**Subject: dual-module pick and place machine for our SMT line**

We assemble control boards in mixed batches and need a floor-standing, dual-module SMT pick and place machine between our paste printer and oven. We expect to sell it to sister plants too, about 120 a year. It should be a middle-priced machine.

At best, when parts can be handled together, it must place 18,000 an hour. Parts run from 0201 chips, placed within 0.06 mm, to 35 x 35 x 18 mm and 20 g. Most come on tape. We need at least 100 feeder places, and some parts come in 2-inch waffle trays.

The printer passes boards 50 to 330 mm wide and up to 350 mm long, left to right at 900 mm above the floor, with SMEMA signals. Only 5 mm along each long edge is free of parts.

Our feeders weigh 1.5 kg and sit at 13 mm pitch. Two pins, 18 and 72 mm above their seat, enter 7 mm holes in an upright plate. The part is offered 90 mm from that plate, on the operator's side. We stock Juki 500 series nozzles with 10 mm shanks. The monitor has a VESA 100 back, and people will lean on the keyboard shelf with 200 N.

Closed, the machine may take 2.0 m along the line, 1.8 m in depth without its leads and 2.0 m in height. The floor allows 1,250 kg. We have 220 V single phase at 16 A, with 1,500 W average for this machine, and air at 5.5 bar. The hall is clean and indoors.

Opening any guard must stop the motion, and no nozzle may sink onto a board when power fails.

Our machine works has welding, painting, CNC machining, grinding, laser cutting and press brakes. Its regular suppliers cover castings, extrusions, mouldings, printed parts, springs, electronics and motion components.

---

**What the brief asks of the motion**

Eight parts every 1.6 s give 18,000 an hour. A front pick lies at y = -298, the upward cameras at -158 and the board's middle near 49, so one round is about 0.69 m. The same head must reach feeders, cameras and every point of a 350 x 330 board.

**1. Two heads of four nozzles**

At 1 m/s the round takes 0.69 s. Three starts and stops at 13 m/s² add 0.23 s, and one pick and one place stroke at 0.4 m/s add 0.46 s. The total is 1.38 s.
- One four-nozzle head would need 0.8 s, so it fails.
- One eight-nozzle head could come close, but on mixed boards it places eight parts in series. Two heads place four each at the same time.

Two mirrored modules therefore flank a 396 mm operator column.

**2. Four banks of 30 feeders**

Each module has a bank in front and one behind, 120 places in all. Nozzles stand 26 mm apart, two feeder pitches, so four feeders can be picked at once. X travel is 480 mm. The outer nozzles are 78 mm apart, which leaves 402 mm that all four reach. A bank spans 377 mm between its outer places. Y travel of 700 mm takes the nozzles 37 mm past both pick lines.

**3. A flat bed on a welded frame**

The datum is a 27 mm S235 plate on six pads, milled on both faces. A cast bed would need a pattern and leave less freedom to move holes at 120 a year. The frame is mainly 100 x 5 square tube. Walls of 8 mm would add 13.6 m x 8.0 kg/m = 109 kg and, with every feeder place filled, overload the floor.

The thinner tube is stiff enough. Both Y axes at rated force sway the six legs by 2 x 360 x 392³ / (6 x 3 x 210,000 x 2,700,000) = 0.004 mm, and the sills' bending adds an estimated 0.01 mm at the heads. Boards and heads stand on one bed and sway together.

Y rails sit on steel bars of 40 x 36 mm that span 843 mm. With 150 N in the middle, a bar sags 150 x 843³ / (48 x 210,000 x 155,500) = 0.06 mm. Aluminium would sag three times as much.

**4. Ball screws and a light beam**

Both X and both Y axes use a 400 W servo and a 16 x 20 screw. At 3,000 rpm that gives 1 m/s; a 10 mm lead would need 6,000 rpm. Rated force is 2π x 0.9 x 1.27 N m / 0.02 m = 360 N.
- Y moves about 20 kg, plus some 7 kg equivalent for rotor and screw: 360 / 27 = 13 m/s².
- X moves about 12 kg equivalent: 30 m/s².

The beam is 6061 plate, 138 x 25 mm. With its rib it would weigh about 15 kg more in steel and slow Y to 9 m/s².

Each Y screw stands beside the inner rail, in room that the column hides. The off-centre push costs a yaw moment of 13 x (14.5 x 0.345 + 5.6 x 0.615) = 110 N m with the head outermost. That is 550 N on each block, and about 1.7 kN in a quick stop at peak torque. Size 15 blocks, 100 mm apart and rated at about 11 kN, take it.

**5. Nozzles that rise by themselves**

A stepper and a 16-tooth belt pulley drive each slide: 0.12 N m / 5.09 mm = 23.6 N at most. A tension spring pulls 3.4 N raised and 8.3 N lowered against 2 N of weight, so the slide is drawn upward when power fails. No brake is needed.

A hollow-shaft stepper on the slide turns the nozzle directly and passes the vacuum. A fixed motor would need a sliding spline for every nozzle. Raised tips stand 43 mm above the clamped board, so an 18 mm part clears another by 7 mm.

**6. Three belts and a pinched board edge**

Each station has its own belt section, and a third between them holds a waiting board. The front rail is fixed; two lead screws move the rear one by 282 mm.

A 25 mm cylinder gives 0.55 x 491 = 270 N. Two blades press the board's edges up under steel lips. Blades and lips stay within 4.7 mm of the edge, inside the free 5 mm. The lip reaches over the blade, so the edge is pinched and not bent.

**7. Small and large parts seen separately**

Each module has four upward cameras at nozzle pitch. A precision camera and the tray stand in the right module, where all four nozzles of that head reach them. A second set would raise the price for few parts.

**8. Covers, leads and stopping**

Covers are bent sheet, since moulding tools do not pay at this volume. Four hoods open on gas struts of 200 N. A square tube between the end plates keeps each hood from twisting on its single strut.

One cable chain for Y and one for X serve each head. Drives sit on plates behind screwed panels, and the computer behind a door.

Stop buttons and hood switches open a safety relay. It stops the servos at once, then removes their torque and supply 0.2 s later. From 1 m/s at peak force, 1,074 N / 27 kg = 40 m/s², Y needs 13 mm.

**Making**
- Frame: sawn tube, welded and stress relieved; bed pads are milled level afterwards.
- Bed: plasma cut, milled, drilled and reamed; seats are masked from paint.
- Beams, carriages, housings, conveyor rails and feeder tables: milled 6061, anodised except for the tables and bare seats.
- Y supports: steel, ground parallel.
- Covers: laser-cut DC01, bent where needed, powder coated.
- Lips and blades: laser-cut 304. Small pulleys: turned acetal. Belt clamps: printed PA12, which forms the belt's teeth directly.
- Bought: servos, steppers, ball screws, guides, cylinders, cameras, ejectors, drives, nozzles, struts, chains.

**Assembly and service**
1. Weld and paint the frame; fit castors and feet.
2. Fit posts, piers and cylinders to the bed. Lower it between the corner posts and bolt it down.
3. Fit lift tables, conveyor and cameras from above.
4. Fit Y supports, rails, screws and beams, then the heads.
5. Screw on the top frame. Fit electrics and feeder banks.
6. Fit covers, columns, roof and hoods.

With its cover off and its leads and hoses unplugged, a head comes off by four screws; two dowels locate it again.

**Check against the brief**
- 18,000 an hour: to be tested. The working gives about 21,000 from the front banks but only 17,000 from the rear, so parts picked together belong in front; 0.22 s a round is left there for vacuum, cameras and settling. Parts placed one by one fall to an estimated 10,700.
- 0.06 mm: to be tested. Ten degrees lengthen 700 mm of screw by 0.08 mm, so the controller measures every board's fiducials and corrects for warming. The other errors must be summed before release.
- Part height: met, 7 mm clearance. 20 g: to be tested, since X at 30 m/s² drags such a part sideways on its tip with 0.6 N. The large tip holds 1.4 N, 1.2 N beyond the weight, so friction would have to reach 0.5; X must be slowed for heavy parts. The camera's view of a 35 mm part is to be tested.
- Boards: met, 50 to 330 wide and 350 long. Short boards concentrate the clamp force on the lips; to be tested.
- Line height 900: met; the feet reach 910. Lines at SMEMA's 940 to 965 are out of reach.
- SMEMA signals: met, two sockets.
- Feeders: met, 120 places with the given pitch and pin holes. The tips go down to 102 mm above the feeders' seat; the pick height is still to be agreed.
- Trays: met, one 2-inch pack, right head only; whether one is enough is still to be asked.
- Nozzles and monitor: met, 10 mm holders and VESA 100.
- Shelf, 200 N: to be tested. The working gives about 530 N on each upper screw.
- Size at line height: met, 1,746 x 1,618 x 1,641 mm over screw heads, shelf, regulator and monitor. Tunnels and feeders' overhang must stay within 2,000 x 1,800 mm.
- Mass: to be tested. The machine is estimated at 1,005 kg, and 120 feeders of 1.5 kg bring it to 1,185 kg, 65 kg below the limit. The first machine must be weighed with its aprons and loaded feeders.
- Supply: 1,500 W average is to be tested. The branches add up to 17.7 A if all run at their rating, above the 16 A breaker; the load over a round must be worked out, and the drives' current limited if it is too high.
- Air at 5.5 bar: met, 270 N a clamp, of which about 50 N lifts the table.
- Guards: missed, and not safe yet. All four hoods have switches, but under each shut hood 337 mm stays open for the feeders, and an arm could reach the head there. Gaps of 57 and 37 mm beside each feeder table are open from below as well. An apron on each hood must close this down to the feeders, with blanks in empty places, and sheet strips must close the gaps beside the tables; the gaps that remain are to be checked against ISO 13857. The conveyor's openings of 368 x 82 mm in both sides let a hand in, 119 mm from the nozzles, where ISO 13857 asks for 850 mm. The 2.0 m limit leaves only 127 mm a side for tunnels, so these must close right up to the neighbouring machines and be interlocked. The computer's door needs a switch, since a hand can pass up through the decks above it. The aprons' lower edge and the blanks need the feeders' full outline, which the brief doesn't give. The keyboard shelf also reaches 78 mm across each front hood's width, where a long apron would strike it on opening. With an apron's weight an opened hood could drop, so stronger gas struts must go in with them. The model below has none of these guards and struts yet, nor the door's switch, and it can't be released before all are in.
- Power failure: met; the spring exceeds the weight by at least 1.4 N over the whole stroke, so no nozzle sinks. Friction and the motor's detent may keep one from rising fully.
- Price: not costed. Nozzles and back-up pins are changed by hand to hold it down.

design.py (build123d, millimetres) builds the pieces and their assembly, and ends with product, the parts list, where each made piece names the folder of its shop programs. Its other words: bodies: what moves as one, the first standing still; joins: how the copies of a body hold; joints: a tree, each at 0 in the pose drawn; stops: copies that meet at the end of a range; loops: pins that close a linkage; couples: gears, screws, belts and cables; followers: pushed along until they touch; springs: their two ends; cables: drawn only; order: each copy with the way it comes from, and how far; show: about six seconds of the product at work; slings: cloth or cord fast to two bodies; carries: the load of its use; yearly: how many are made in a year; spec: the ratings, loads, sizes and flows of such a product; drives: what moves each axis; tools: tool points with their payload. Part 1 of 6:

FILE: design.py
"""Dual-module SMT pick and place machine: two gantries of four nozzles over a conveyor of three sections."""

import math
from contextlib import contextmanager

from build123d import *


RIGHT, LEFT, REAR, FRONT, UP, DOWN = (1, 0, 0), (-1, 0, 0), (0, 1, 0), (0, -1, 0), (0, 0, 1), (0, 0, -1)
SIDES = (-1, 1)
LOW, HIGH = (Align.CENTER, Align.CENTER, Align.MIN), (Align.CENTER, Align.CENTER, Align.MAX)
PITCH = {2: 0.4, 2.5: 0.45, 3: 0.5, 4: 0.7, 5: 0.8, 6: 1, 8: 1.25, 10: 1.5, 12: 1.75, 16: 2, 20: 2.5}  # ISO coarse threads
CLEAR = {2: 2.4, 2.5: 2.9, 3: 3.4, 4: 4.5, 5: 5.5, 6: 6.6, 8: 9, 10: 11}  # ISO 273 medium holes
SINK = {3: 6.5, 4: 8, 5: 10, 6: 11, 8: 15}  # counterbores for ISO 4762 heads
LEAD_IN = 0.5
DOWEL_L = {5: 12, 8: 20}  # ISO 8734 pins, by diameter
PRESSED, SLIPPED = {5: 4.98, 8: 7.98}, {5: 5.02, 8: 8.02}  # their reamed holes: in the piece that keeps the pin, and in the one that lifts off
DIAMOND = (0.4, 0.65)  # of two pins far apart one is a diamond pin: half diagonals of its section, in diameters

# Body
HALF_W, BAY_OUT, COLUMN_W = 870, 742, 198  # side walls, outer walls of the bays and sides of the column, from the middle
CORNER_Y, COLUMN_Y, CHAMFER = 660, 680, 28  # faces of the corner covers and columns
SKIRT_Z, SEAM_Z, EAVE_Z, ROOF_Z = 90, 765, 1400, 1435
RIDGE_Y, ROOF_SLOPE = 300, 7  # the top slopes down from here to both ends
EAVE_Y = RIDGE_Y + (ROOF_Z - EAVE_Z) / math.tan(math.radians(ROOF_SLOPE))
SHEET, HEAVY_SHEET, DECK_T, SEAM = 2, 3, 5, 0.5
CLINCH = {4: (5.4, 7.9), 5: (6.4, 8.7)}  # self-clinching nuts: hole and body
RECESS_Y = {-1: 228, 1: 344}  # recess walls in front and behind
RETURN_Y = {-1: 510, 1: 590}  # where the upper covers' inner walls end
DECK_Y, DECK_SCREWS = 530, [(x, y) for x in (-150, 150) for y in (560, 635)]
SIDE_WINDOW = (-134, 234, 814, 896)  # the conveyor's ends reach into it: y from, y to, z from, z to
PANEL_X, PANEL_Z, PANEL_W, PANEL_H, PANEL_GAP, PANEL_SCREWS = 475, 488, 438, 356, 2, (402, 324)
WALL_X = (150, 802)  # the recess walls run on into the column and the corner covers
TAB_X, TAB_Z, TAB_H = (170, 790), (290, 653), 80  # hidden screws of the lower covers
GROMMET_Y, GROMMET_Z, GROMMET_D, WALL_PORT, PORT_D = 36, 654, 40, (759.5, 560), 24  # feeder wiring: ahead of the recess wall
DOOR_W, DOOR_H, DOOR_Z, DOOR_GAP, DOOR_PIN_X, DOOR_STOP_Z = 252, 355, 528, 2, 120, 630
LOCK_X, LOCK_Z, LOCK_D, LOCK_FLAT = -113, 523, 12, 10.6
PORT_Z, USB_X, USB_SCREWS, PC_BUTTON_X, PC_BUTTON_D = 745, (-51, -6), 28, 41, 16
BUTTON_PLATE, BUTTON_PLATE_Z, BUTTON_Z, BUTTON_X, BUTTON_HOLE = (166, 71), 1128, 1122, (-46, -6, 43), 22.3
SHELF_W, SHELF_D, SHELF_Z, SHELF_LIP, KEYBOARD_AT, MOUSE_AT = 556, 200, 932, 11, (-50, -120), (208, -130)
BRACKET_W, BRACKET_H, BRACKET_REACH, BRACKET_SPLAY, RIB_X = 340, 47, 125, 34, (-148, 0, 148)
BRACKET_SCREWS = [(x, z) for x in (-118, 118) for z in (894, 923)]
DOUBLER, DOUBLER_Z = (330, 100), 908  # behind the shelf's screws
MONITOR, MONITOR_Z, SCREEN, VESA, MONITOR_OFF = (366, 320, 45), 1447, (338, 270), 100, 20  # VESA 100, M4
MONITOR_SCREWS, MONITOR_PORT = [(x, z) for x in (-88, 88) for z in (1320, 1375)], (125, 1345)
ISOLATOR, GLAND, REGULATOR, AIR_PORT_X = (-80, 620), (-110, 300), (70, 560), 115  # x and z on the rear column
LINE_SOCKET_X, LINE_SOCKET_Z, LINE_SOCKET_D, LINE_SOCKET_SCREWS = (40, -20), 380, 27, 28.6  # SMEMA 9851 sockets on the rear column, upstream and downstream
FAN, FAN_SCREWS, FAN_Z = 120, 105, -15  # in the rear panels

# Hoods
HOOD_W, HOOD_X, HOOD_T, HOOD_Y, HOOD_CREASE_Z, HOOD_LIP = 540, 470, 1.5, 632, 1130, (582, 1102)
HOOD_RIM, STOP_BRACKET_X, STOP_BRACKET_Z, STOP_BRACKET_PITCH, HOOD_BUFFER = 12, 727, 1225, 50, 15  # end plates, buffer and safety switch
WINDOW_Z, WINDOW_T, WINDOW_RIM = (1169, 1316), 3, 20
HANDLE_L, HANDLE_H, HANDLE_IN, HANDLE_BAR = 124, 38, 14, (7, 14)  # between its screws, its height, down the lip from the crease, and its flat bar
HOOD_TUBE, HOOD_TUBE_WALL, HOOD_TUBE_R, HOOD_TUBE_RUN = 25, 1.5, 3, 292  # from end plate to end plate; the hood twists by 0.1 degrees on its one strut
HINGE_X, HINGE_L, HINGE_LEAF, HINGE_R, HINGE_SCREWS = 170, 60, 32, 3.5, (20, 40)
STRUT_FIXED, STRUT_HOOD, STRUT_X, HANGER_T = (350, 1390), (515, 1325), 724, 4  # y and z of the ball studs, x of their seats
STRUT_L, STRUT_STROKE, STRUT_RISE = 265, 100, 9  # 200 N: the shut hood bears down with 5 N m, the open one is held by 1.7 times its weight

# Frame
TUBE, TUBE_WALL, TUBE_R, POST, POST_WALL, POST_R = 100, 5, 12, 50, 5, 7.5
FRAME_X = HALF_W - SHEET - TUBE / 2
FRAME_Y = [end * (RECESS_Y[end] - SHEET - TUBE / 2) for end in SIDES]
PAD_T, SILL_Z, LOW_RAIL_Z, BED_Z, BED_T = 12, 112, 290, 745, 27  # a stress-relieved 30 plate, milled flat on both faces
BED_PAD_T = 14  # what milling the welded frame leaves of a pad
BED_ARM_Y, EYE_M, EYE_THREADS = 540, 16, [(side * 835, y) for side in SIDES for y in (-270, 390)]  # the bed is lowered between the posts on four eye bolts
TOP_Z = BED_Z - BED_T - BED_PAD_T  # top of the frame's tubes
SILL_L, MID_SILL_L, BRACE_RUN, BRACE_X = 1256, 1320, 230, 833
POST_X, POST_Y, POST_SCREW_Y = HALF_W - SHEET - POST / 2, (SILL_L - POST) / 2, 13
POST_SCREWS = (260, 730, SEAM_Z + SEAM + 90, EAVE_Z - SHEET - 90)
EAVE_RAIL_Z, ROOF_RAIL_Y, ROOF_SCREW_X, CAP_SCREW_X = ROOF_Z - SHEET - 1.5 * POST, 272, (-700, -470, -100, 100, 470, 700), (775, 835)
SIDE_SCREW_Y, LEG_SCREW_Z = (-250, 250), 470
EAVE_LUG, EAVE_LUG_T, EAVE_SCREWS = (92, 44), 6, 22  # the top frame is screwed to the posts when bed and gantries are in
BED_BOLTS = [(x + dx, y) for x in (-FRAME_X, 0, FRAME_X) for y in FRAME_Y for dx in (-16, 16)]
FOOT_Y, MID_FOOT_Y, FOOT_D, BOSS_D, BOSS_H, FOOT_M = 610, 630, 102, 44, 21, 20
CASTOR_X, CASTOR_Y, CASTOR_D, CASTOR_H, CASTOR_TRAIL, CASTOR_SCREWS = 780, 495, 72, 97, 30, (51.5, 61.5)
CASTOR_TURN = {-1: 5, 1: -55}

# Feeder banks: 30 places each
BANK_X, TABLE_W, TABLE_D, TABLE_T, FEEDER_PITCH, FEEDERS = 480, 450, 292, 20, 13, 30
COMB_Y, COMB_W, COMB_T, COMB_TOP = {-1: 208, 1: 238}, 416, 10, 844
PICK_OUT = 90  # a feeder offers its part so far from the comb; nozzles reach 127 past both combs, the fiducial camera 91 or more
COMB_HOLE, COMB_HOLE_Z, COMB_SLOT_Z, COMB_SCREW_X = 7, (783, 837), (790, 830), (-180, -60, 60, 180)
TONGUE_W, TONGUE_L, TABLE_SCREWS = 300, 192, [(x, y) for x in (-130, 130) for y in (-45, -172)]
TABLE_DOWELS, COMB_DOWEL_X = [(x, -108) for x in (-130, 130)], (-120, 120)
DUCT, DUCT_Y, DUCT_SLOTS, DUCT_PITCH, DUCT_X, DUCT_SCREWS = (406, 40, 32), -252, 25, 15.7, 22, 169
FEEDER_BLOCK = (270, 24, 22)

# Ball screw drives: 16 x 20, 400 W servo with a 60 flange; all four share their pieces
SCREW_D, LEAD, AXIS_H, HOUSING_W, HOUSING_TOP, HOUSING_L = 16, 20, 32, 60, 30, 84
HOUSING_SCREWS, SERVO_SCREWS, CAP_SCREWS, CAP_T = [(x, z) for x in (-14, 14) for z in (-62, -32)], 49.5, 30, 4
SERVO_L, SERVO_SPIGOT, SERVO_SHAFT, SERVO_NM = 90, 50, 14, (1.27, 3.8)
NUT_D, NUT_L, NUT_FLANGE, NUT_HOUSING_L, NUT_HOUSING_SCREWS = 32, 48, 10, 36, (40, 24)
NUT_SCREWS = [(21 * math.cos(math.radians(a)), 21 * math.sin(math.radians(a))) for a in (30, 150, 210, 330)]
BUFFER_T, BUFFER_RINGS = 10, 2  # 90 Shore A: they take Y's 13.6 J in 7.7 and X's 6 J in 5.5; nothing hard meets within 12
BUFFER_L = BUFFER_RINGS * BUFFER_T
END_BLOCK_T, END_SCREWS, END_SCREW_IN, HOUSING_DOWELS, SPACER_L = 20, 44, 7, (-66, -28), 6
END_PIN_OUT = END_BLOCK_T + 2.5  # two pins behind the end block take the buffer's 4.4 kN
CAP_GAP = 0.3  # the cap bears on the outer rings alone
SWITCH_L, SWITCH_ASIDE, SWITCH_UP, SWITCH_AHEAD = 45, 13, 2.5, 1  # home and limit switches stand beside a rail; a block passes over them so far ahead of the buffer
DATUM_UP = 3  # height of the shoulders and pins that the rails are set against
NUT_MID = NUT_FLANGE + NUT_HOUSING_L / 2  # from the nut's flange face to the middle of its housing
RAIL_15 = dict(w=15, h=15, waist=11, pitch=60, hole=4.5, head=7.5, sink=5.3, top=28, gap=4.3, block_w=34, block_l=61.4, steel_l=39.4, screws=(26, 26), m=4, deep=5)
RAIL_9 = dict(w=9, h=6.5, waist=7.4, pitch=20, hole=3.5, head=6, sink=3.5, top=10, gap=2, block_w=20, block_l=29, steel_l=19, screws=(10, 15), m=3, deep=3.5)

# Y axes; a gantry's place is that of its beam's front face
BAY_X, Y_RAIL_X, Y_SCREW_X = 472, (149, 795), 97
Y_MIN, Y_TRAVEL, Y_NOW = -262, 700, 375
SUPPORT_W, SUPPORT_H, SUPPORT_Z, SUPPORT_Y = 40, 36, 914, (-420, 620)
Y_RAIL_L, Y_RAIL_MID, Y_BLOCK_Y, Y_NUT_Y, Y_DATUM_PITCH = 900, 168, (19, 119), 20, 420
Y_SHOULDER = Y_MIN + Y_NUT_Y - NUT_MID - BUFFER_L - CAP_T
Y_SPAN = CAP_T + 2 * BUFFER_L + NUT_L + Y_TRAVEL  # from the screw's shoulder to its end block
PIER_T, PIER_SCREWS, PIER_Y = 50, 28, (Y_SHOULDER - 47, Y_SHOULDER + Y_SPAN + 4)
Y_SWITCH_Y = (Y_MIN + Y_BLOCK_Y[0] - RAIL_15["steel_l"] / 2 + SWITCH_AHEAD, Y_MIN + Y_TRAVEL + Y_BLOCK_Y[1] + RAIL_15["steel_l"] / 2 - SWITCH_AHEAD)  # limit, home
TRAY_W, TRAY_H, RISER_Y = 84, 22, 400  # the Y chains' tray, and where the cables rise to it

# X axes
X_TRAVEL, X_NOW, X_NUT_X, X_RAIL_L = 480, {-1: 366, 1: 255}, 36, 620
X_MIN = BAY_X - X_TRAVEL / 2
X_SHOULDER = X_MIN + X_NUT_X - NUT_MID - BUFFER_L - CAP_T
X_SPAN = CAP_T + 2 * BUFFER_L + NUT_L + X_TRAVEL
BEAM_Z = SUPPORT_Z + SUPPORT_H + RAIL_15["top"]
BEAM_X, BEAM_W, BEAM_T, BEAM_RIB = (70, 815), 138, 25, (180, 770, 103, 17)  # rib: x from, x to, y from, height
BEAM_TOP, FRONT_RAIL_Z, TOP_RAIL_Y, X_SCREW_Y, X_BLOCK_X = BEAM_Z + BEAM_T, BEAM_Z + 16.5, 20, 70, 31
X_SWITCH_X = [BAY_X + way * (X_TRAVEL / 2 + X_BLOCK_X + RAIL_15["steel_l"] / 2 - SWITCH_AHEAD) for way in SIDES]  # limit, home
X_SCREW_Z = BEAM_TOP + AXIS_H
CARRIAGE_Z, WING_Z, WING_T, CARRIAGE_REAR, WING_REAR = BEAM_TOP + RAIL_15["top"], X_SCREW_Z + AXIS_H, 10, 39, 100
CARRIAGE_TOP = WING_Z + WING_T
CHAIN_W, CHAIN_H, CHAIN_PITCH, CHAIN_TONGUE, CHAIN_SCREWS = 32, 20, 20, 22, 16
X_CHAIN_X, X_CHAIN_Y, X_CHAIN_R, X_CHAIN_RUNS, X_CHAIN_FIXED = 26, 120, 60, 332, {-1: 474, 1: 420}
Y_CHAIN_X, Y_CHAIN_R, Y_CHAIN_RUNS, Y_CHAIN_FIXED = 22, 75, 380, 196
CHAIN_RISE, CHAIN_FOOT = 63, 62  # the chains' brackets: height, and reach from the chain to their screws
EJECTOR_X, EJECTOR_Y, EJECTOR_SCREWS = -36, 65, 36

# Heads; y from the beam's front face
HEAD_W, HEAD_Z, HEAD_CORNER, NOZZLE_PITCH, Z_TRAVEL = 120, (949, 1180), 10, 2 * FEEDER_PITCH, 48
NOZZLE_X = [(k - 1.5) * NOZZLE_PITCH for k in range(4)]
SADDLE_BACK, SADDLE_T, SADDLE_Z = -RAIL_15["top"], 8, 968  # the saddle stays on the gantry; the head hangs on it by two dowels and four screws
SADDLE_SCREWS, SADDLE_DOWELS = [(x, z) for x in (-NOZZLE_PITCH, NOZZLE_PITCH) for z in (1050, 1068)], [(x, 1059) for x in (-45, 45)]
HEAD_BACK, HEAD_PLATE_Z, HEAD_FIX_X = SADDLE_BACK - SADDLE_T, 955, 55.5
HEAD_WEB, HEAD_SEAT, HEAD_FACE, HEAD_RIB, LOW_RIB = HEAD_BACK - 4, HEAD_BACK - 10, HEAD_BACK - 14, 7, 9
HEAD_SCREWS, HEAD_DOWELS = [(side * HEAD_FIX_X, z) for side in SIDES for z in (975, 1033)], [(side * HEAD_FIX_X, 1006) for side in SIDES]
Z_RAIL_L, Z_RAIL_MID, IDLER_Z, Z_MOTOR_Z, CLAMP_Z, CLAMP_SCREW_X = 76, 998, 1052, (1128, 1160), 1114, (0.5, 9)
BELT_Y, BELT_W, BELT_PITCH, PULLEY_TEETH = HEAD_WEB - 9, 6, 2, 16  # GT2
PULLEY_R = PULLEY_TEETH * BELT_PITCH / (2 * math.pi)
SLIDE_BACK, SLIDE_W, SLIDE_T, SLIDE_Z, SLIDE_FOOT = HEAD_SEAT - RAIL_9["top"], 24, 5, (958, 1120), 4
NOZZLE_Y, HOLDER_D, HOLDER_L, HOLDER_TOP = HEAD_BACK - 37, 16, 24, SLIDE_Z[0] - 3
NOZZLE_SHANK, NOZZLE_TOP, NOZZLE_FLANGE, NOZZLE_L = 10, 15.5, 16, 16  # Juki 500 series: the shank, its length, the flange, and from the flange's top to the tip
TIP_Z = HOLDER_TOP - HOLDER_L - NOZZLE_L  # 43 above the clamped board: a part of 20 passes over another
SPRING_Z, SPRING_D, SPRING_WIRE, SPRING_COILS, SPRING_FREE, ANCHOR_L = (1085, 1175), 8, 0.7, 62, 54, 14.5  # 3.4 N raised, 8.3 N lowered, against 2 N of weight
Z_SWITCH, Z_SWITCH_Z, Z_SWITCH_EAR = (8, 8, 16), 1074, 3.4  # it sees the slide's spring anchor in the top 2 of the stroke: body, height of its screw, ear
STANDOFF_L, STANDOFF_Z, FRONT_PLATE_T, COVER_Y, COVER_SCREW_Z = 40, (990, 1170), 3, HEAD_BACK - 94, (1020, 1145)
FRONT_PLATE_Y = HEAD_FACE - STANDOFF_L
HEAD_BOARD, HEAD_BOARD_Z, BOARD_T, BOARD_MARGIN, BOARD_POST = (104, 96), 1120, 1.6, 4.5, 6
HEAD_PLUGS = {"motors": (0, 23), "control": (-27, 3), "ejectors": (27, 3)}  # on the head board
MOTOR_PLUGS = {f"{kind}{k + 1}": ((k - 1.5) * 22, y) for kind, y in (("Z", 41), ("R", -41)) for k in range(4)}
SWITCH_PLUGS = [((k - 1.5) * 22 + 6, -30) for k in range(4)]
MARK_CAMERA_Z = 1005
NEMA_8 = dict(side=20, length=30, screws=16, m=2, deep=2.5, pilot=15, boss=1.5, shaft=5, out=14, corner=2)
NEMA_11 = dict(side=28, length=51, screws=23, m=2.5, deep=2.5, pilot=22, boss=2, shaft=5, out=20, corner=2.5)
NEMA_17 = dict(side=42.3, length=48, screws=31, m=3, deep=4.5, pilot=22, boss=2, shaft=5, out=24, corner=4.5)

# SMEMA 9851: belts, blades and lips keep within 5 of the board's edges; between them there are 18 of room under the board
BOARD_L, BOARD_W, BOARD_MIN, BOARD_PLAY, BOARD_EDGE = 350, 330, 50, 2, -116
OPENING = BOARD_W + BOARD_PLAY
CONVEYOR_Y = {-1: BOARD_EDGE, 1: BOARD_EDGE + OPENING}  # the rails' inner faces
CONVEYOR_L, CONVEYOR_Z, RAIL_WEB, LEDGE, LEDGE_Z, LOW_LEDGE_Z = 1738, (818, 872), 10, 3.2, (858, 864), (824, 846)
FLARE, FLARE_L, FLARE_Z = 3, 12, 865  # the lead-in at each rail's ends
CORD, CORD_IN, DRIVE_R, RETURN_R = 2, 2, 15, 6  # round belts, and their pulleys' pitch radii
DRIVE_Z, RETURN_Z = 839, LEDGE_Z[1] + CORD / 2 - RETURN_R
SECTION_L, SECTION_GAP, DRIVE_IN, SNUB = 564, 16, 24, (25, 7)  # between a section's end pulleys; the snub pulley wraps the belt 126 degrees round the drive
BELT_END = 1.5 * SECTION_L + SECTION_GAP  # 8 inside the side panels' faces
SECTIONS = [(DRIVE_IN - BELT_END, 1), (DRIVE_IN - SECTION_L / 2, 1), (BELT_END - DRIVE_IN, -1)]  # each one's drive shaft, and the way to its far end
RETURN_PULLEYS = {"end": (-DRIVE_IN, RETURN_Z - DRIVE_Z), "return": (SECTION_L - DRIVE_IN, RETURN_Z - DRIVE_Z), "snub": SNUB}  # from the drive shaft
HEX_AF, HEX_L, HUB_D, HUB_L, HUB_STEP, HUB_SCREWS, JOURNAL_D = 8, 340, 16, 28, 15, (10, 22), 12
WIDTH_X, WIDTH_Z, WIDTH_SCREW_L, WIDTH_LEAD = 768, DRIVE_Z, 375, 8
GUIDE_X, GUIDE_Z, GUIDE_D, GUIDE_IN = (-726, -215, 215, 726), 795, 12, 8
STAND_W, STAND_T, STAND_FOOT, STAND_SCREWS, STAND_RAIL_Z, CARRIER_T = 40, 12, (20, 10), 24, (829, 845), 30
STAND_Y = {-1: CONVEYOR_Y[-1] - RAIL_WEB, 1: CONVEYOR_Y[1] + RAIL_WEB + CARRIER_T}  # the stands' inner faces
WIDTH_SWITCH_Z = GUIDE_Z + 20  # one in each outer rear stand: each motor homes on its own, which squares the rail
LIP_L, LIP_T, LIP_SCREWS, STRAP = 430, 1.5, (-195, -65, 65, 195), (40, 10, 2)
BLADE_L, BLADE_T, BLADE_Z, BLADE_SCREW_X, BLADE_SCREW_Z, BLADE_LIFT = 320, 1.5, (810, 864), 140, 840, 8
LIP_OVER = LEDGE + BLADE_T  # the lip reaches over the blade, so that the board is pinched and not bent
BLADE_FOOT_X, BLADE_FOOT_T, BLADE_FOOT_GIVE = 115, 3, 0.7  # rubber feet give so much under 135 N: both blades press, though the table tilts
STROKE = 25
CYLINDER_25 = dict(side=39.5, length=64, screws=26, hole=4.2, rod=10, out=6, m=6, deep=12)  # ISO 21287; they hang under the bed, and lift the clamps and the stops
ROD_END_Z, ROD_HOLE = BED_Z - BED_T + CYLINDER_25["out"], 11
LIFT_Y, LIFT_T, LIFT_TOP = BOARD_EDGE + OPENING / 2, 6, BLADE_Z[0] - BLADE_FOOT_T + BLADE_LIFT - STROKE
LIFT_Z, LIFT_ROD_Y = LIFT_TOP - LIFT_T, BOARD_EDGE + (BOARD_MIN + BOARD_W) / 4  # the cylinder stands midway between the middles of the narrowest and the widest board
LIFT_POST_SPAN, LIFT_POST_D, LIFT_POST_L, LIFT_BUSH_D, LIFT_BUSH_SCREWS, LIFT_BUSH_FLANGE = (200, 220), 12, 120, 21, 32, 6
BACKUP_PINS, BACKUP_H = [(x, y) for x in (-60, 60) for y in (-55, 55)], BLADE_Z[1] - BLADE_Z[0] + BLADE_FOOT_T - BLADE_FOOT_GIVE
PIN_MAGNET = (15, 3)  # glued into each back-up pin's foot: diameter and height
STOP_D, STOP_Y, STOP_TOP, SENSOR_IN = 10, BOARD_EDGE + 25, 846, 145
STOP_X = [side * BAY_X + (BOARD_L + STOP_D) / 2 for side in SIDES]
SENSOR_X = (-680, -BAY_X + SENSOR_IN, 120, BAY_X + SENSOR_IN)

# Upward cameras, between the front combs and the conveyor
CAMERA_Y, CAMERA_BOX, CAMERA_H, CAMERA_D, CAMERA_L, LIGHT_DEEP = -158, (-145, 70, 50), 90, 20, 50, 7  # housing: x from, x to, depth
LIGHT_BOARD, LIGHT_SCREWS, GLASS, GLASS_SCREWS, CAMERA_EAR = (122, 32), 112, (136, 48, 2), (126, 40), (15, 12)
CAMERA_FEET = (CAMERA_BOX[0] - CAMERA_EAR[0] / 2, CAMERA_BOX[1] + CAMERA_EAR[0] / 2)
LIGHT_LEAD = (0, 11)
FINE_X, FINE_SCREWS, TRAY_X, TRAY_SCREWS = 273, 60, 620, 76  # the precision camera and the tray holder, both in reach of all four nozzles of the right head
NEST, NEST_T, NEST_H, NEST_Y, NEST_SCREWS = 62, 8, 117, -4, 30  # a tray's top lies level with the clamped board

# Cabinet
PLATE_X, PLATE_W, PLATE_T, PLATE_Z, PLATE_SCREW_X = 410, 700, 5, LOW_RAIL_Z + TUBE / 2, (-300, 300)
PC, PC_Y, PC_SCREWS, PC_SHELF_SCREWS = (180, 300, 260), -440, (204, 240), (40, 260)
IO_BOARD, IO_AT = (150, 80), (-95, -95)
IO_INPUTS = ["x home", "x limit", "y home", "y limit", "width home", "entry", "station", "start", "safety", "line"]
IO_OUTPUTS = ["clamp", "stop", "light", "fan"]
IO_PLUGS = {name: (13 * (k - 4.5), y) for names, y in ((IO_INPUTS, 33), (["supply", *IO_OUTPUTS], -33)) for k, name in enumerate(names)} | {"computer": (-2, -2), "head": (45, -29)}
UNITS = {"Servo drive": (42, 150, 160), "Stepper driver": (36, 130, 110), "Power supply": (50, 215, 115), "Solenoid valve": (18, 90, 28), "Mains filter": (58, 90, 45), "Dump valve": (40, 90, 70)}
UNIT_EAR = 8  # screws lie this far beyond each end of a unit
LAYOUT = [("Servo drive", -300, -95), ("Servo drive", -240, -95), ("Stepper driver", -300, 95), ("Stepper driver", -250, 95), ("Power supply", 310, 0),
          ("Solenoid valve", 30, -95), ("Solenoid valve", 80, -95)]  # on both plates; x outward
LAYOUT_OWN = {-1: [("Mains filter", -170, 95), ("Dump valve", 160, -95)], 1: [("Stepper driver", 150, 95), ("Stepper driver", 200, 95), ("Power supply", 250, 0)]}
DIN_AT, DIN_L, EARTH_AT = (70, 95), {-1: 400, 1: 100}, (-20, 170)
DIN_UNITS = {"Circuit breaker": (36, 70), "Branch breaker": (17.8, 70), "Contactor": (45, 86), "Safety relay": (45, 100), "Terminal block": (52, 45), "Fuse block": (18.6, 55),
             "Feeder fuse block": (24.8, 55), "Earth bar": (52, 30)}  # width, height
DIN_LAYOUT = {-1: [("Circuit breaker", -166), ("Terminal block", -118), ("Branch breaker", -80), ("Branch breaker", -62), ("Branch breaker", -44), ("Contactor", -8), ("Contactor", 38),
                   ("Safety relay", 86), ("Fuse block", 121), ("Earth bar", 160)],
              1: [("Fuse block", -24), ("Fuse block", -4), ("Feeder fuse block", 20)]}
UPPER_EARTH, PANEL_EARTH, BED_EARTH, TRAY_EARTH_Y, BEAM_EARTH = (-80, 835), (150, -40), (-150, 60), 455, (115, 112)  # upper columns, panels, under the bed and the tray, on the beams
FRAME_EARTH_Y, EARTH_Z, COLUMN_EARTH, DOOR_EARTH = 130, 500, [(150, 500), (150, 430)], (80, 430)  # earth studs: middle sill, rear column, front column, door


# ---------------------------------------------------------------- features


def at(point, way=UP, x=None):
    """A place whose z axis points along way."""
    return Plane(point, x_dir=x or (REAR if abs(way[0]) > 0.9 else RIGHT), z_dir=way).location


def back(way):
    return tuple(-v for v in way)


def corners(a, b=None):
    return [(i * a / 2, k * (a if b is None else b) / 2) for i in SIDES for k in SIDES]


def row(pitch, count):
    return [(k - (count - 1) / 2) * pitch for k in range(count)]


def block(x0, x1, y0, y1, z0, z1, mode=Mode.ADD):
    with Locations(((x0 + x1) / 2, (y0 + y1) / 2, (z0 + z1) / 2)):
        Box(abs(x1 - x0), abs(y1 - y0), abs(z1 - z0), mode=mode)


def rounds(points, way, d, length, mode=Mode.ADD):
    with Locations(*[at(p, way) for p in points]):
        Cylinder(d / 2, length, align=LOW, mode=mode)


def holes(points, way, d, depth):
    rounds(points, way, d, depth, Mode.SUBTRACT)


def tapped(points, way, m, depth):
    """Blind threads, drilled three pitches deeper."""
    holes(points, way, m, depth)
    holes(points, way, round(m - PITCH[m] + 0.01, 1), depth + 3 * PITCH[m])


def dowelled(points, way, d, depth=None, to_floor=False, fit=PRESSED):
    """Blind holes for half a dowel, drilled deeper than they are reamed, or reamed to their floor."""
    depth = depth or DOWEL_L[d] / 2 + 1
    holes(points, way, fit[d], depth)
    holes(points, way, fit[d] if to_floor else d - 0.2, depth + 2)


def counterbored(points, way, m, depth, under):
    """Screw holes that leave this much metal under the head."""
    holes(points, way, CLEAR[m], depth)
    holes(points, way, SINK[m], depth - under)


def bores(points, way, d, depth):
    """Seats with a lead-in."""
    holes(points, way, d, depth)
    with Locations(*[at(p, way) for p in points]):
        Cone(d / 2 + LEAD_IN, d / 2, LEAD_IN, align=LOW, mode=Mode.SUBTRACT)


def windows(points, way, w, h, r, depth, mode=Mode.SUBTRACT):
    """Pockets with round corners; w lies along x, or along y in a side wall."""
    with BuildSketch() as outline:
        SlotOverall(max(w, h), min(w, h), rotation=90 * (h > w)) if 2 * r >= min(w, h) else RectangleRounded(w, h, r)
    extrude([at(p, way) * outline.face() for p in points], amount=depth, dir=way, mode=mode)


def hexagon(af, z0, z1, mode=Mode.ADD):
    with BuildSketch(Plane.XY.offset(z0)) as section:
        RegularPolygon(af / 2, 6, major_radius=False)
    extrude(section.sketch, amount=z1 - z0, mode=mode)


def outline(points, radius=0):
    with BuildSketch() as sketch:
        Polygon(*points, align=None)
        if radius:
            fillet(sketch.vertices(), radius)
    return sketch.sketch


def turned(points, mode=Mode.ADD):
    """Revolves a half section of (radius, z) about z."""
    revolve(Plane.XZ * outline(points), Axis.Z, mode=mode)


def folded(line, t=SHEET, radii=None):
    """A bent sheet's section: one face follows the line, the metal lies to its left; inside radius t unless given."""
    face = [Vector(p) for p in line]
    ways = [(b - a).normalized() for a, b in zip(face, face[1:])]
    lefts = [Vector(-w.Y, w.X) for w in ways]
    other = [p + (a + b) * (t / (1 + a.dot(b))) for p, a, b in zip(face, lefts[:1] + lefts, lefts + lefts[-1:])]
    with BuildSketch() as section:
        Polygon(*face, *other[::-1], align=None)
        for k, r in enumerate(radii or [t] * (len(face) - 2), 1):
            outside, inside = (face[k], other[k]) if ways[k - 1].cross(ways[k]).Z > 0 else (other[k], face[k])
            fillet(section.vertices().sort_by_distance(inside)[0], r)
            fillet(section.vertices().sort_by_distance(outside)[0], r + t)
    return section.sketch


def along_x(section, x0, x1, mode=Mode.ADD):
    extrude(Plane.YZ.offset(x0) * section, amount=x1 - x0, dir=RIGHT, mode=mode)


def along_y(section, y0, y1, mode=Mode.ADD):
    extrude(Plane.XZ.offset(-y0) * section, amount=y1 - y0, dir=REAR, mode=mode)


def along_z(section, z0, z1, mode=Mode.ADD):
    extrude(Plane.XY.offset(z0) * section, amount=z1 - z0, dir=UP, mode=mode)


def tube_section(size, wall, r):
    with BuildSketch() as section:
        RectangleRounded(size, size, r)
        RectangleRounded(size - 2 * wall, size - 2 * wall, r - wall, mode=Mode.SUBTRACT)
    return section.sketch


def handed(flip, about=Plane.YZ):
    """Turns the piece being built into its mirror image."""
    if flip:
        mirror(about=about, mode=Mode.REPLACE)


def rail_holes(rail, length):
    return row(rail["pitch"], int((length - 8) // rail["pitch"]) + 1)


# ---------------------------------------------------------------- frame and bed

FRAME_TUBE, POST_TUBE = tube_section(TUBE, TUBE_WALL, TUBE_R), tube_section(POST, POST_WALL, POST_R)
LEG_L, TIE_L, LOW_RAIL_L, TOP_RAIL_L = TOP_Z - SILL_Z - 2 * TUBE, FRAME_Y[1] - FRAME_Y[0] - TUBE, FRAME_X - TUBE, 2 * FRAME_X + TUBE
CORNER_POST_Z, EAVE_RAIL_L = (SILL_Z + TUBE, EAVE_Z - SHEET), 2 * POST_Y - POST - 2
PANEL_HOLES = [(PANEL_X + x, PANEL_Z + z) for x, z in corners(*PANEL_SCREWS)]
HINGE_HOLES = [side * HOOD_X + x + dx for side in SIDES for x in (-HINGE_X, HINGE_X) for dx in row(HINGE_SCREWS[1], 2)]


def make_sill():
    with BuildPart() as sill:
        along_y(FRAME_TUBE, -SILL_L / 2, SILL_L / 2)
        holes([(0, end * FOOT_Y, -TUBE / 2) for end in SIDES], UP, FOOT_M + 2, TUBE_WALL)
        holes([(TUBE / 2, y, 0) for y in (0, -POST_Y + POST_SCREW_Y, POST_Y - POST_SCREW_Y)], LEFT, 5, TUBE_WALL)
    return sill.part


def make_middle_sill():
    with BuildPart() as sill:
        along_y(FRAME_TUBE, -MID_SILL_L / 2, MID_SILL_L / 2)
        holes([(0, end * MID_FOOT_Y, -TUBE / 2) for end in SIDES], UP, FOOT_M + 2, TUBE_WALL)
        holes([(x, PC_Y + y, TUBE / 2) for x, y in corners(*PC_SHELF_SCREWS)], DOWN, 5, TUBE_WALL)
    return sill.part


def make_leg():
    """Tapped on all four faces, so that it stands at any corner."""
    foot = SILL_Z + TUBE
    with BuildPart() as leg:
        along_z(FRAME_TUBE, 0, LEG_L)
        for side in SIDES:
            holes([(x, side * TUBE / 2, TAB_Z[0] - foot) for x in row(2 * (FRAME_X - TAB_X[1]), 2)], (0, -side, 0), 5, TUBE_WALL)
            holes([(side * TUBE / 2, 0, LEG_SCREW_Z - foot)], (-side, 0, 0), 5, TUBE_WALL)
    return leg.part


def make_low_rail():
    """From the middle leg outward; tapped front and back, so that it lies on either side."""
    with BuildPart() as rail:
        along_x(FRAME_TUBE, TUBE / 2, TUBE / 2 + LOW_RAIL_L)
        for side in SIDES:
            holes([(x, side * TUBE / 2, z - LOW_RAIL_Z) for x, z in [(TAB_X[0], TAB_Z[0]), *PANEL_HOLES[::2]]], (0, -side, 0), 5, TUBE_WALL)
        holes([(PLATE_X + x, 0, TUBE / 2) for x in PLATE_SCREW_X], DOWN, 5, TUBE_WALL)
    return rail.part


def make_top_rail():
    with BuildPart() as rail:
        along_x(FRAME_TUBE, -TOP_RAIL_L / 2, TOP_RAIL_L / 2)
        screws = [*[(x, TAB_Z[1]) for x in TAB_X], *PANEL_HOLES[1::2]]
        holes([(side * x, -TUBE / 2, z - TOP_Z + TUBE / 2) for side in SIDES for x, z in screws], REAR, 5, TUBE_WALL)
    return rail.part


def make_tie():
    with BuildPart() as tie:
        along_y(FRAME_TUBE, -TIE_L / 2, TIE_L / 2)
    return tie.part


BRACE_L = BRACE_RUN * math.sqrt(2) - POST  # on its centre line


def make_brace():
    with BuildPart() as brace:
        along_x(POST_TUBE, -BRACE_L, BRACE_L)
        long, short = (BRACE_L + POST) / 2, (BRACE_L - POST) / 2
        along_z(outline([(-short, -POST / 2), (short, -POST / 2), (long, POST / 2), (-long, POST / 2)]), -POST, POST, Mode.INTERSECT)
    return brace.part


def make_corner_post():
    with BuildPart() as post:
        along_z(POST_TUBE, 0, CORNER_POST_Z[1] - CORNER_POST_Z[0])
        holes([(POST / 2, side * POST_SCREW_Y, z - CORNER_POST_Z[0]) for side in SIDES for z in POST_SCREWS], LEFT, 5, POST_WALL)
        holes([(-POST / 2, 0, EAVE_RAIL_Z + z - CORNER_POST_Z[0]) for z in row(EAVE_SCREWS, 2)], RIGHT, 6, POST_WALL)
    return post.part


def make_eave_rail():
    with BuildPart() as rail:
        along_y(POST_TUBE, -EAVE_RAIL_L / 2, EAVE_RAIL_L / 2)
        holes([(POST / 2, y, 0) for y in SIDE_SCREW_Y], LEFT, 5, POST_WALL)
    return rail.part


def make_eave_lug():
    """Welded to an end of an eave rail; the origin lies on the post's inner face, between the screws."""
    long, high = EAVE_LUG
    with BuildPart() as lug:
        windows([(POST / 2 - 8 - long / 2, 0, 0)], UP, long, high, 3, EAVE_LUG_T, Mode.ADD)
        holes([(0, y, 0) for y in row(EAVE_SCREWS, 2)], UP, CLEAR[6], EAVE_LUG_T)
    return lug.part


def make_roof_rail():
    with BuildPart() as rail:
        along_x(POST_TUBE, -TOP_RAIL_L / 2, TOP_RAIL_L / 2)
        holes([(x, 0, POST / 2) for x in (*ROOF_SCREW_X, *[side * x for side in SIDES for x in CAP_SCREW_X])], DOWN, 5, POST_WALL)
        holes([(x, ROOF_RAIL_Y - RIDGE_Y + HINGE_SCREWS[0], POST / 2) for x in HINGE_HOLES], DOWN, 5, POST_WALL)
    return rail.part


def make_strut_hanger():
    """Welded under and ahead of a roof rail; the origin is the ball stud."""
    edge, under = STRUT_FIXED[0] - ROOF_RAIL_Y - POST / 2, ROOF_Z - SHEET - POST - STRUT_FIXED[1]
    with BuildPart() as hanger:
        along_x(outline([(-14, under - 16), (edge + 40, under - 16), (edge + 40, under), (edge, under), (edge, under + 35), (-14, 14)]), 0, HANGER_T)
        holes([(0, 0, 0)], RIGHT, 6, HANGER_T)
    return hanger.part


def make_corner_pad():
    """Carries a foot, at the origin, and a castor."""
    x, y = CASTOR_X - FRAME_X, FOOT_Y - CASTOR_Y
    with BuildPart() as pad:
        along_z(outline([(-40, -32), (32, -32), (32, y + 45), (x - 34, y + 45), (x - 34, 0)], 3), 0, PAD_T)
        holes([(0, 0, 0)], UP, FOOT_M + 2, PAD_T)
        holes([(x + dx, y + dy, 0) for dx, dy in corners(*CASTOR_SCREWS)], UP, 8, PAD_T)
    return pad.part


def make_middle_pad():
    with BuildPart() as pad:
        windows([(0, 0, 0)], UP, 60, 60, 3, PAD_T, Mode.ADD)
        holes([(0, 0, 0)], UP, FOOT_M + 2, PAD_T)
    return pad.part


def make_foot_boss():
    with BuildPart() as boss:
        Cylinder(BOSS_D / 2, BOSS_H, align=LOW)
        chamfer(boss.edges().sort_by(Axis.Z)[0], 1)
        holes([(0, 0, 0)], UP, FOOT_M, BOSS_H)
    return boss.part


def make_bed_pad():
    with BuildPart() as pad:
        windows([(0, 0, 0)], UP, 76, 56, 3, BED_PAD_T, Mode.ADD)
        holes([(x + FRAME_X, 0, 0) for x, _ in BED_BOLTS[:2]], UP, 10, BED_PAD_T)
    return pad.part


def bank_place(side, end):
    """A feeder bank: the origin lies on the bed under the middle of the comb's face, -y is toward the operator."""
    return Pos(side * BANK_X, end * COMB_Y[end], BED_Z) * Rot(0, 0, 90 + 90 * end)


def bed_edge(end):
    """The bed's front or rear edge, from left to right, with arms for the supports and tongues for the tables."""
    slab, arm, tongue = RECESS_Y[end] - SHEET - 2, BED_ARM_Y, COMB_Y[end] + TONGUE_L
    half = [(COLUMN_W - 5, DECK_Y), (COLUMN_W - 5, slab), (BANK_X - TONGUE_W / 2, slab), (BANK_X - TONGUE_W / 2, tongue), (BANK_X + TONGUE_W / 2, tongue),
            (BANK_X + TONGUE_W / 2, slab), (BAY_OUT + 5, slab), (BAY_OUT + 5, arm), (HALF_W - 5, arm)]
    return [(-x, end * y) for x, y in half[::-1]] + [(x, end * y) for x, y in half]


POST_DOWELS = [(side * x, y) for side in SIDES for x in Y_RAIL_X for y in PIER_Y]
POST_BOLTS = [(x, y + dy) for x, y in POST_DOWELS for dy in row(PIER_SCREWS, 2)]
STAND_BOLTS = [(x + dx, STAND_Y[end] + end * (STAND_T + STAND_FOOT[0] / 2)) for x in GUIDE_X for end in SIDES for dx in row(STAND_SCREWS, 2)]
CAMERA_BOLTS = [(side * (BAY_X + x), CAMERA_Y) for side in SIDES for x in CAMERA_FEET]
LIFT_POSTS = [(side * BAY_X + x, LIFT_Y + y) for side in SIDES for x, y in corners(*LIFT_POST_SPAN)]
LIFT_BUSH_BOLTS = [(x + dx, y) for x, y in LIFT_POSTS for dx in row(LIFT_BUSH_SCREWS, 2)]
CYLINDERS = {(kind, side): place for side, x in zip(SIDES, STOP_X) for kind, place in (("clamp", (side * BAY_X, LIFT_ROD_Y)), ("stop", (x, STOP_Y)))}
BED_PORT_D, CAMERA_PORT, CORNER_PORT, COLUMN_PORT = 32, (BAY_X, -108), (748, -70), (40, -490)  # cable ways
BED_PORTS = [(side * x, y) for side in SIDES for x, y in (CAMERA_PORT, CORNER_PORT, COLUMN_PORT, (Y_CHAIN_X, RISER_Y))]  # those over the cabinet are shut by cable entries
ENTRY_WAYS, ENTRY_R = {CAMERA_PORT: 6, CORNER_PORT: 5}, 9


def on_banks(points):
    return [(bank_place(side, end) * Pos(x, y, -BED_Z)).position for side in SIDES for end in SIDES for x, y in points]


def make_bed():
    """Its milled faces are masked and stay bare wherever something is seated."""
    with BuildPart() as bed:
        along_z(outline(bed_edge(-1) + bed_edge(1)[::-1], 3), -BED_T, 0)
        for points, d in ((BED_PORTS, BED_PORT_D), (BED_BOLTS, CLEAR[10]), (POST_BOLTS, CLEAR[8]), (LIFT_POSTS, LIFT_BUSH_D), (CYLINDERS.values(), ROD_HOLE), (EYE_THREADS, EYE_M),
                          ([(x, STOP_Y) for x in SENSOR_X], 12)):
            holes([(x, y, 0) for x, y in points], DOWN, d, BED_T)
        tapped(on_banks(TABLE_SCREWS), DOWN, 8, 16)
        dowelled(on_banks(TABLE_DOWELS) + [(x, y, 0) for x, y in POST_DOWELS], DOWN, 8, to_floor=True)
        tapped([(x, y, 0) for x, y in STAND_BOLTS + CAMERA_BOLTS], DOWN, 6, 12)
        tapped([(x, y, 0) for x, y in LIFT_BUSH_BOLTS], DOWN, 4, 9)
        tapped([(x + dx, CAMERA_Y, 0) for x, screws in ((FINE_X, FINE_SCREWS), (TRAY_X, TRAY_SCREWS)) for dx in row(screws, 2)], DOWN, 5, 12)
        tapped([(x + dx, y + dy, -BED_T) for x, y in CYLINDERS.values() for dx, dy in corners(CYLINDER_25["screws"])], UP, 4, 9)
        tapped([(*BED_EARTH, -BED_T)], UP, 5, 9)
    return bed.part


def entry_way(ways, k):
    return ENTRY_R * math.sin(2 * math.pi * k / ways), ENTRY_R * math.cos(2 * math.pi * k / ways)


def cable_entry(ways):
    """A rubber plug with a slit way for each lead; chips and screws stay out of the cabinet."""
    r = BED_PORT_D / 2
    with BuildPart() as entry:
        turned([(0, -10), (r - 1, -10), (r, -8), (r, 0), (r + 3, 0), (r + 2, 2), (0, 2)])
        holes([(*entry_way(ways, k), 2) for k in range(ways)], DOWN, 4, 12)
    return entry.part


def make_levelling_foot():
    with BuildPart() as foot:
        turned([(0, 5), (FOOT_D / 2, 5), (FOOT_D / 2, 14), (FOOT_D / 2 - 3, 17), (16, 31), (0, 31)])
        hexagon(28, 31, 39)
        rounds([(0, 0, 39)], UP, FOOT_M, 105)
    return foot.part


def make_foot_pad():
    with BuildPart() as pad:
        Cylinder(FOOT_D / 2 - 1, 5, align=LOW)
    return pad.part


def make_castor_plate():
    with BuildPart() as plate:
        windows([(0, 0, 0)], DOWN, 67, 77, 7, 4, Mode.ADD)
        rounds([(0, 0, -4)], DOWN, 56, 7)
        holes([(x, y, 0) for x, y in corners(*CASTOR_SCREWS)], DOWN, 8.5, 4)
    return plate.part


CASTOR_AXLE = (CASTOR_TRAIL, 0, CASTOR_D / 2 - CASTOR_H)


def make_castor_fork():
    x, _, z = CASTOR_AXLE
    with BuildPart() as fork:
        along_y(outline([(-24, -11), (26, -11), (x + 13, z - 3), (x + 5, z - 13), (x - 10, z - 11), (-24, -24)], 3), -21, 21)
        block(-30, 60, -17.5, 17.5, -15, -CASTOR_H, Mode.SUBTRACT)
        holes([(x, -21, z)], REAR, 10, 42)
    return fork.part


def make_castor_axle():
    with BuildPart() as axle:
        Cylinder(5, 42)
        hexagon(15, 21, 26)
        hexagon(15, -26, -21)
    return axle.part


def make_castor_wheel():
    with BuildPart() as wheel:
        Cylinder(CASTOR_D / 2, 32)
        fillet(wheel.edges().filter_by(GeomType.CIRCLE), 4)
        for side in SIDES:
            holes([(0, 0, side * 16)], (0, 0, -side), 50, 3)
        Cylinder(12, 34.6)
        Hole(5.05)
    return wheel.part


# ---------------------------------------------------------------- feeder banks

FEEDER_X = row(FEEDER_PITCH, FEEDERS)
DUCT_HOLES = [(x, DUCT_Y) for x in (-DUCT_SCREWS, DUCT_SCREWS)]


def make_feeder_table():
    with BuildPart() as table:
        block(-TABLE_W / 2, TABLE_W / 2, -TABLE_D, 0, 0, TABLE_T)
        windows([(x, 30 - TABLE_D, TABLE_T) for x in FEEDER_X], DOWN, 7, 36, 3.5, 4)  # a keel slot for each feeder
        counterbored([(x, y, TABLE_T) for x, y in TABLE_SCREWS], DOWN, 8, TABLE_T, 11)
        tapped([(x, 0, TABLE_T / 2) for x in COMB_SCREW_X], FRONT, 6, 12)
        dowelled([(x, 0, TABLE_T / 2) for x in COMB_DOWEL_X], FRONT, 5, to_floor=True)
        dowelled([(x, y, 0) for x, y in TABLE_DOWELS], UP, 8, to_floor=True, fit=SLIPPED)
        tapped([(x, y, 0) for x, y in DUCT_HOLES], UP, 4, 8)
    return table.part


def make_feeder_comb():
    with BuildPart() as comb:
        block(-COMB_W / 2, COMB_W / 2, 0, COMB_T, 0, COMB_TOP - BED_Z)
        holes([(x, 0, z - BED_Z) for x in FEEDER_X for z in COMB_HOLE_Z], REAR, COMB_HOLE, COMB_T)  # for the feeders' two pins
        windows([(x, 0, sum(COMB_SLOT_Z) / 2 - BED_Z) for x in FEEDER_X], REAR, COMB_HOLE, COMB_SLOT_Z[1] - COMB_SLOT_Z[0], COMB_HOLE / 2, COMB_T)
        holes([(x, 0, TABLE_T / 2) for x in COMB_SCREW_X], REAR, CLEAR[6], COMB_T)
        holes([(x, 0, TABLE_T / 2) for x in COMB_DOWEL_X], REAR, SLIPPED[5], COMB_T)
    return comb.part


def make_feeder_terminal_block():
    """A field bus node that hangs in the duct; each feeder has three spring terminals: 24 V, 0 V and its own trigger output."""
    with BuildPart() as terminals:
        Box(*FEEDER_BLOCK, align=HIGH)
        holes([(x, y, -FEEDER_BLOCK[2]) for x in row(FEEDER_BLOCK[0] / FEEDERS, FEEDERS) for y in row(7, 3)], UP, 3.5, 8)
    return terminals.part


def make_wiring_duct():
    """Slotted PVC trunking with its lid, hung by its base; its middle lies DUCT_X inward of the table's."""
    length, wide, high = DUCT
    with BuildPart() as duct:
        Box(length, wide, high, align=HIGH)
        block(-length / 2, length / 2, 1.5 - wide / 2, wide / 2 - 1.5, -1.5, 1.5 - high, Mode.SUBTRACT)
        with Locations(*[(x, 0, -2.5) for x in row(DUCT_PITCH, DUCT_SLOTS)]):
            Box(6, wide, high - 7, align=HIGH, mode=Mode.SUBTRACT)
        fixings = [(x + side * DUCT_X, 0, 0) for x, _ in DUCT_HOLES for side in SIDES]
        holes(fixings, DOWN, CLEAR[4], high)
        holes([(x, y, -2) for x, y, _ in fixings], DOWN, 12, high)
    return duct.part


# ---------------------------------------------------------------- ball screw drives: z along the screw from its shoulder, y up


def make_motor_housing():
    with BuildPart() as housing:
        block(-HOUSING_W / 2, HOUSING_W / 2, -AXIS_H, HOUSING_TOP, -HOUSING_L, -CAP_GAP)
        windows([(0, HOUSING_TOP, -47)], FRONT, 42, 50, 7.5, HOUSING_TOP + AXIS_H - 10)  # room for coupling and lock nut
        bores([(0, 0, -HOUSING_L)], UP, SERVO_SPIGOT, 4)
        holes([(0, 0, -HOUSING_L)], UP, 36, 14)
        bores([(0, 0, -CAP_GAP)], DOWN, 28, 16 - CAP_GAP)  # two angular contact bearings 7001
        holes([(0, 0, 0)], DOWN, 24, 24)
        tapped([(x, y, -HOUSING_L) for x, y in corners(SERVO_SCREWS)], UP, 5, 11)
        tapped([(x, y, -CAP_GAP) for x, y in corners(CAP_SCREWS)], DOWN, 4, 10)
        holes([(x, -AXIS_H, z) for x, z in HOUSING_SCREWS], REAR, CLEAR[5], 10)
        holes([(0, -AXIS_H, z) for z in HOUSING_DOWELS], REAR, SLIPPED[5], 10)
    return housing.part

def make_bearing_cap():
    with BuildPart() as cap:
        windows([(0, 0, 0)], UP, 44, 44, 4, CAP_T, Mode.ADD)
        holes([(0, 0, 0)], UP, 22.5, CAP_T)
        holes([(x, y, 0) for x, y in corners(CAP_SCREWS)], UP, CLEAR[4], CAP_T)
    return cap.part


SPACER_D, SPACER_BORE, BUFFER_D, BUFFER_BORE = 17, 12.1, 32, 18


def make_bearing_spacer():
    with BuildPart() as spacer:
        Cylinder(SPACER_D / 2, SPACER_L, align=LOW)
        Hole(SPACER_BORE / 2)
    return spacer.part


LOCK_NUT_L, LOCK_NUT_AF = 8, 19


def make_bearing_lock_nut():
    """A set screw locks it on the thread."""
    with BuildPart() as nut:
        hexagon(LOCK_NUT_AF, 0, LOCK_NUT_L)
        Hole(6)
        holes([(0, 0, LOCK_NUT_L / 2)], REAR, 3, LOCK_NUT_AF)
    return nut.part


def make_buffer():
    with BuildPart() as buffer:
        Cylinder(BUFFER_D / 2, BUFFER_T, align=LOW)
        Hole(BUFFER_BORE / 2)
    return buffer.part


def make_end_block():
    with BuildPart() as end:
        block(-HOUSING_W / 2, HOUSING_W / 2, -AXIS_H, HOUSING_TOP, 0, END_BLOCK_T)
        bores([(0, 0, END_BLOCK_T)], DOWN, 26, END_BLOCK_T - 6)  # the outer ring of a 6000 floats here
        holes([(0, 0, 0)], UP, 18, END_BLOCK_T)
        counterbored([(x, HOUSING_TOP, END_SCREW_IN) for x in row(END_SCREWS, 2)], FRONT, 5, HOUSING_TOP + AXIS_H, 30)
    return end.part


def make_nut_housing():
    with BuildPart() as housing:
        block(-26, 26, -21, AXIS_H, 0, NUT_HOUSING_L)
        bores([(0, 0, 0)], UP, NUT_D, NUT_HOUSING_L)
        tapped([(x, y, 0) for x, y in NUT_SCREWS], UP, 4, 12)
        tapped([(x, AXIS_H, NUT_HOUSING_L / 2 + z) for x, z in corners(*NUT_HOUSING_SCREWS)], FRONT, 5, 10)
    return housing.part


FLOAT_IN = 9  # from the end block's face to the screw's far shoulder


def ball_screw(span):
    end = span + FLOAT_IN
    with BuildPart() as screw:
        turned([(0, -51), (4.5, -51), (5, -50.5), (5, -36), (6, -36), (6, 0), (SCREW_D / 2, 0), (SCREW_D / 2, end - 0.8), (SCREW_D / 2 - 0.8, end), (5, end), (5, end + 8),
                (4.8, end + 8), (4.8, end + 9.1), (5, end + 9.1), (5, end + 10.5), (4.5, end + 11), (0, end + 11)])
    return screw.part


def make_x_ball_screw():
    return ball_screw(X_SPAN)


def make_y_ball_screw():
    return ball_screw(Y_SPAN)


def make_ball_nut():
    with BuildPart() as nut:
        Cylinder(26.5, NUT_FLANGE, align=LOW)
        Box(53, 38, NUT_FLANGE, align=LOW, mode=Mode.INTERSECT)
        Cylinder(NUT_D / 2 - 0.01, NUT_L, align=LOW)
        chamfer(nut.edges().sort_by(Axis.Z)[-1], 0.8)
        holes([(0, 0, 0)], UP, SCREW_D + 0.4, NUT_L)
        holes([(x, y, 0) for x, y in NUT_SCREWS], UP, CLEAR[4], NUT_FLANGE)
    return nut.part


def make_servo_motor():
    """The flange's face is z = 0, the body lies below; power and encoder sockets stand at +y."""
    with BuildPart() as motor:
        windows([(0, 0, 0)], DOWN, 60, 60, 3, SERVO_L, Mode.ADD)
        with Locations(*[(x, y, -7) for x, y in corners(60)]):
            Box(21, 21, SERVO_L, align=HIGH, mode=Mode.SUBTRACT)
        Cylinder(SERVO_SPIGOT / 2 - 0.01, 3, align=LOW)
        holes([(x, y, 0) for x, y in corners(SERVO_SCREWS)], DOWN, CLEAR[5], 7)
        holes([(0, 0, 3)], DOWN, SERVO_SHAFT + 0.1, 63)
        for z in (-45, -76):
            block(-9, 9, 30, 41, z - 9, z + 9)
    return motor.part


def make_servo_shaft():
    with BuildPart() as shaft:
        rounds([(0, 0, -59.9)], UP, SERVO_SHAFT, 89.9)
        chamfer(shaft.edges().sort_by(Axis.Z)[-1], 0.5)
    return shaft.part


COUPLING_HUBS, COUPLING_SCREW_X, COLLAR_SCREW_X = (6, 24), 11.5, 9.5


def slit_clamp(x, z, wide):
    """A slit toward +x, and the seat of an M3 screw that crosses it from +y."""
    block(0, 20, -0.5, 0.5, z - wide / 2, z + wide / 2, Mode.SUBTRACT)
    holes([(x, 0, z)], FRONT, 3, 20)
    holes([(x, 0, z)], REAR, CLEAR[3], 3)
    holes([(x, 3, z)], REAR, 6, 20)


def make_coupling():
    """Two clamping hubs and a disc pack; the motor's hub lies at z = 0."""
    with BuildPart() as coupling:
        turned([(7, 0), (16, 0), (16, 12), (13, 12), (13, 18), (16, 18), (16, 30), (5, 30), (5, 16), (7, 16)])
        for z in COUPLING_HUBS:
            slit_clamp(COUPLING_SCREW_X, z, 12)
    return coupling.part


def bearing_ring(bore, outside, wide, inner):
    split = bore + 0.32 * (outside - bore)
    with BuildPart() as ring:
        if inner:
            turned([(bore / 2, 0), (split / 2, 0), (split / 2, wide), (bore / 2, wide)])
        else:
            r, rim = split / 2 + 0.05, outside / 2 - 0.16 * (outside - bore)
            turned([(r, 0.3), (rim, 0.3), (rim, 0), (outside / 2, 0), (outside / 2, wide), (rim, wide), (rim, wide - 0.3), (r, wide - 0.3)])
    return ring.part


def circlip(groove, outside, thick=1):
    with BuildPart() as clip:
        Cylinder(outside / 2, thick, align=LOW)
        Hole(groove / 2)
        block(0, outside, -thick, thick, 0, thick, Mode.SUBTRACT)
    return clip.part


def proximity_switch(length):
    """M8 barrel; the sensing face is z = 0."""
    with BuildPart() as switch:
        Cylinder(4, length, align=LOW)
        Cylinder(2.5, length + 4, align=LOW)
    return switch.part


# ---------------------------------------------------------------- guides and gantries


def rail_section(rail, play):
    w, n, h = rail["w"] / 2 + play, rail["waist"] / 2 + play, rail["h"]
    half = [(w, -play), (w, h * 0.45), (n, h * 0.58), (n, h * 0.68), (w, h * 0.8), (w, h + play)]
    return outline(half + [(-y, z) for y, z in half[::-1]])


def guide_rail(rail, length):
    with BuildPart() as bar:
        along_x(rail_section(rail, 0), -length / 2, length / 2)
        with Locations(*[(x, 0, rail["h"]) for x in rail_holes(rail, length)]):
            CounterBoreHole(rail["hole"] / 2, rail["head"] / 2, rail["sink"])
    return bar.part


def guide_block(rail):
    with BuildPart() as carriage:
        block(-rail["steel_l"] / 2, rail["steel_l"] / 2, -rail["block_w"] / 2, rail["block_w"] / 2, rail["gap"], rail["top"])
        block(-rail["block_l"] / 2, rail["block_l"] / 2, 0.5 - rail["block_w"] / 2, rail["block_w"] / 2 - 0.5, rail["gap"], rail["top"] - 0.6)  # end caps with wipers
        along_x(rail_section(rail, 0.05), -rail["block_l"], rail["block_l"], Mode.SUBTRACT)
        holes([(x, y, rail["top"]) for x, y in corners(*rail["screws"])], DOWN, rail["m"], rail["deep"])
    return carriage.part


POST_H = SUPPORT_Z - BED_Z
PIER_W = 2 * Y_RAIL_X[0] + SUPPORT_W


def make_support_post():
    with BuildPart() as post:
        Box(SUPPORT_W, PIER_T, POST_H, align=LOW)
        tapped([(0, y, POST_H) for y in row(PIER_SCREWS, 2)], DOWN, 8, 18)
        tapped([(0, y, 0) for y in row(PIER_SCREWS, 2)], UP, 8, 18)
        dowelled([(0, 0, POST_H)], DOWN, 8)
        dowelled([(0, 0, 0)], UP, 8, fit=SLIPPED)
    return post.part


def pier(drive_screws, drive_dowels):
    """Carries both inner supports, an end of both Y screws and the chains' tray."""
    bolts = [(side * Y_RAIL_X[0], y) for side in SIDES for y in row(PIER_SCREWS, 2)]
    with BuildPart() as pier:
        Box(PIER_W, PIER_T, POST_H, align=LOW)
        tapped([(x, y, POST_H) for x, y in bolts], DOWN, 8, 18)
        tapped([(x, y, 0) for x, y in bolts], UP, 8, 18)
        tapped([(x, 0, POST_H) for x in (-Y_CHAIN_X, Y_CHAIN_X)] + [(side * Y_SCREW_X + x, y, POST_H) for side in SIDES for x, y in drive_screws], DOWN, 5, 12)
        dowelled([(side * Y_SCREW_X + x, y, POST_H) for side in SIDES for x, y in drive_dowels], DOWN, 5)
        for z, way, fit in ((POST_H, DOWN, PRESSED), (0, UP, SLIPPED)):
            dowelled([(side * Y_RAIL_X[0], 0, z) for side in SIDES], way, 8, fit=fit)
    return pier.part
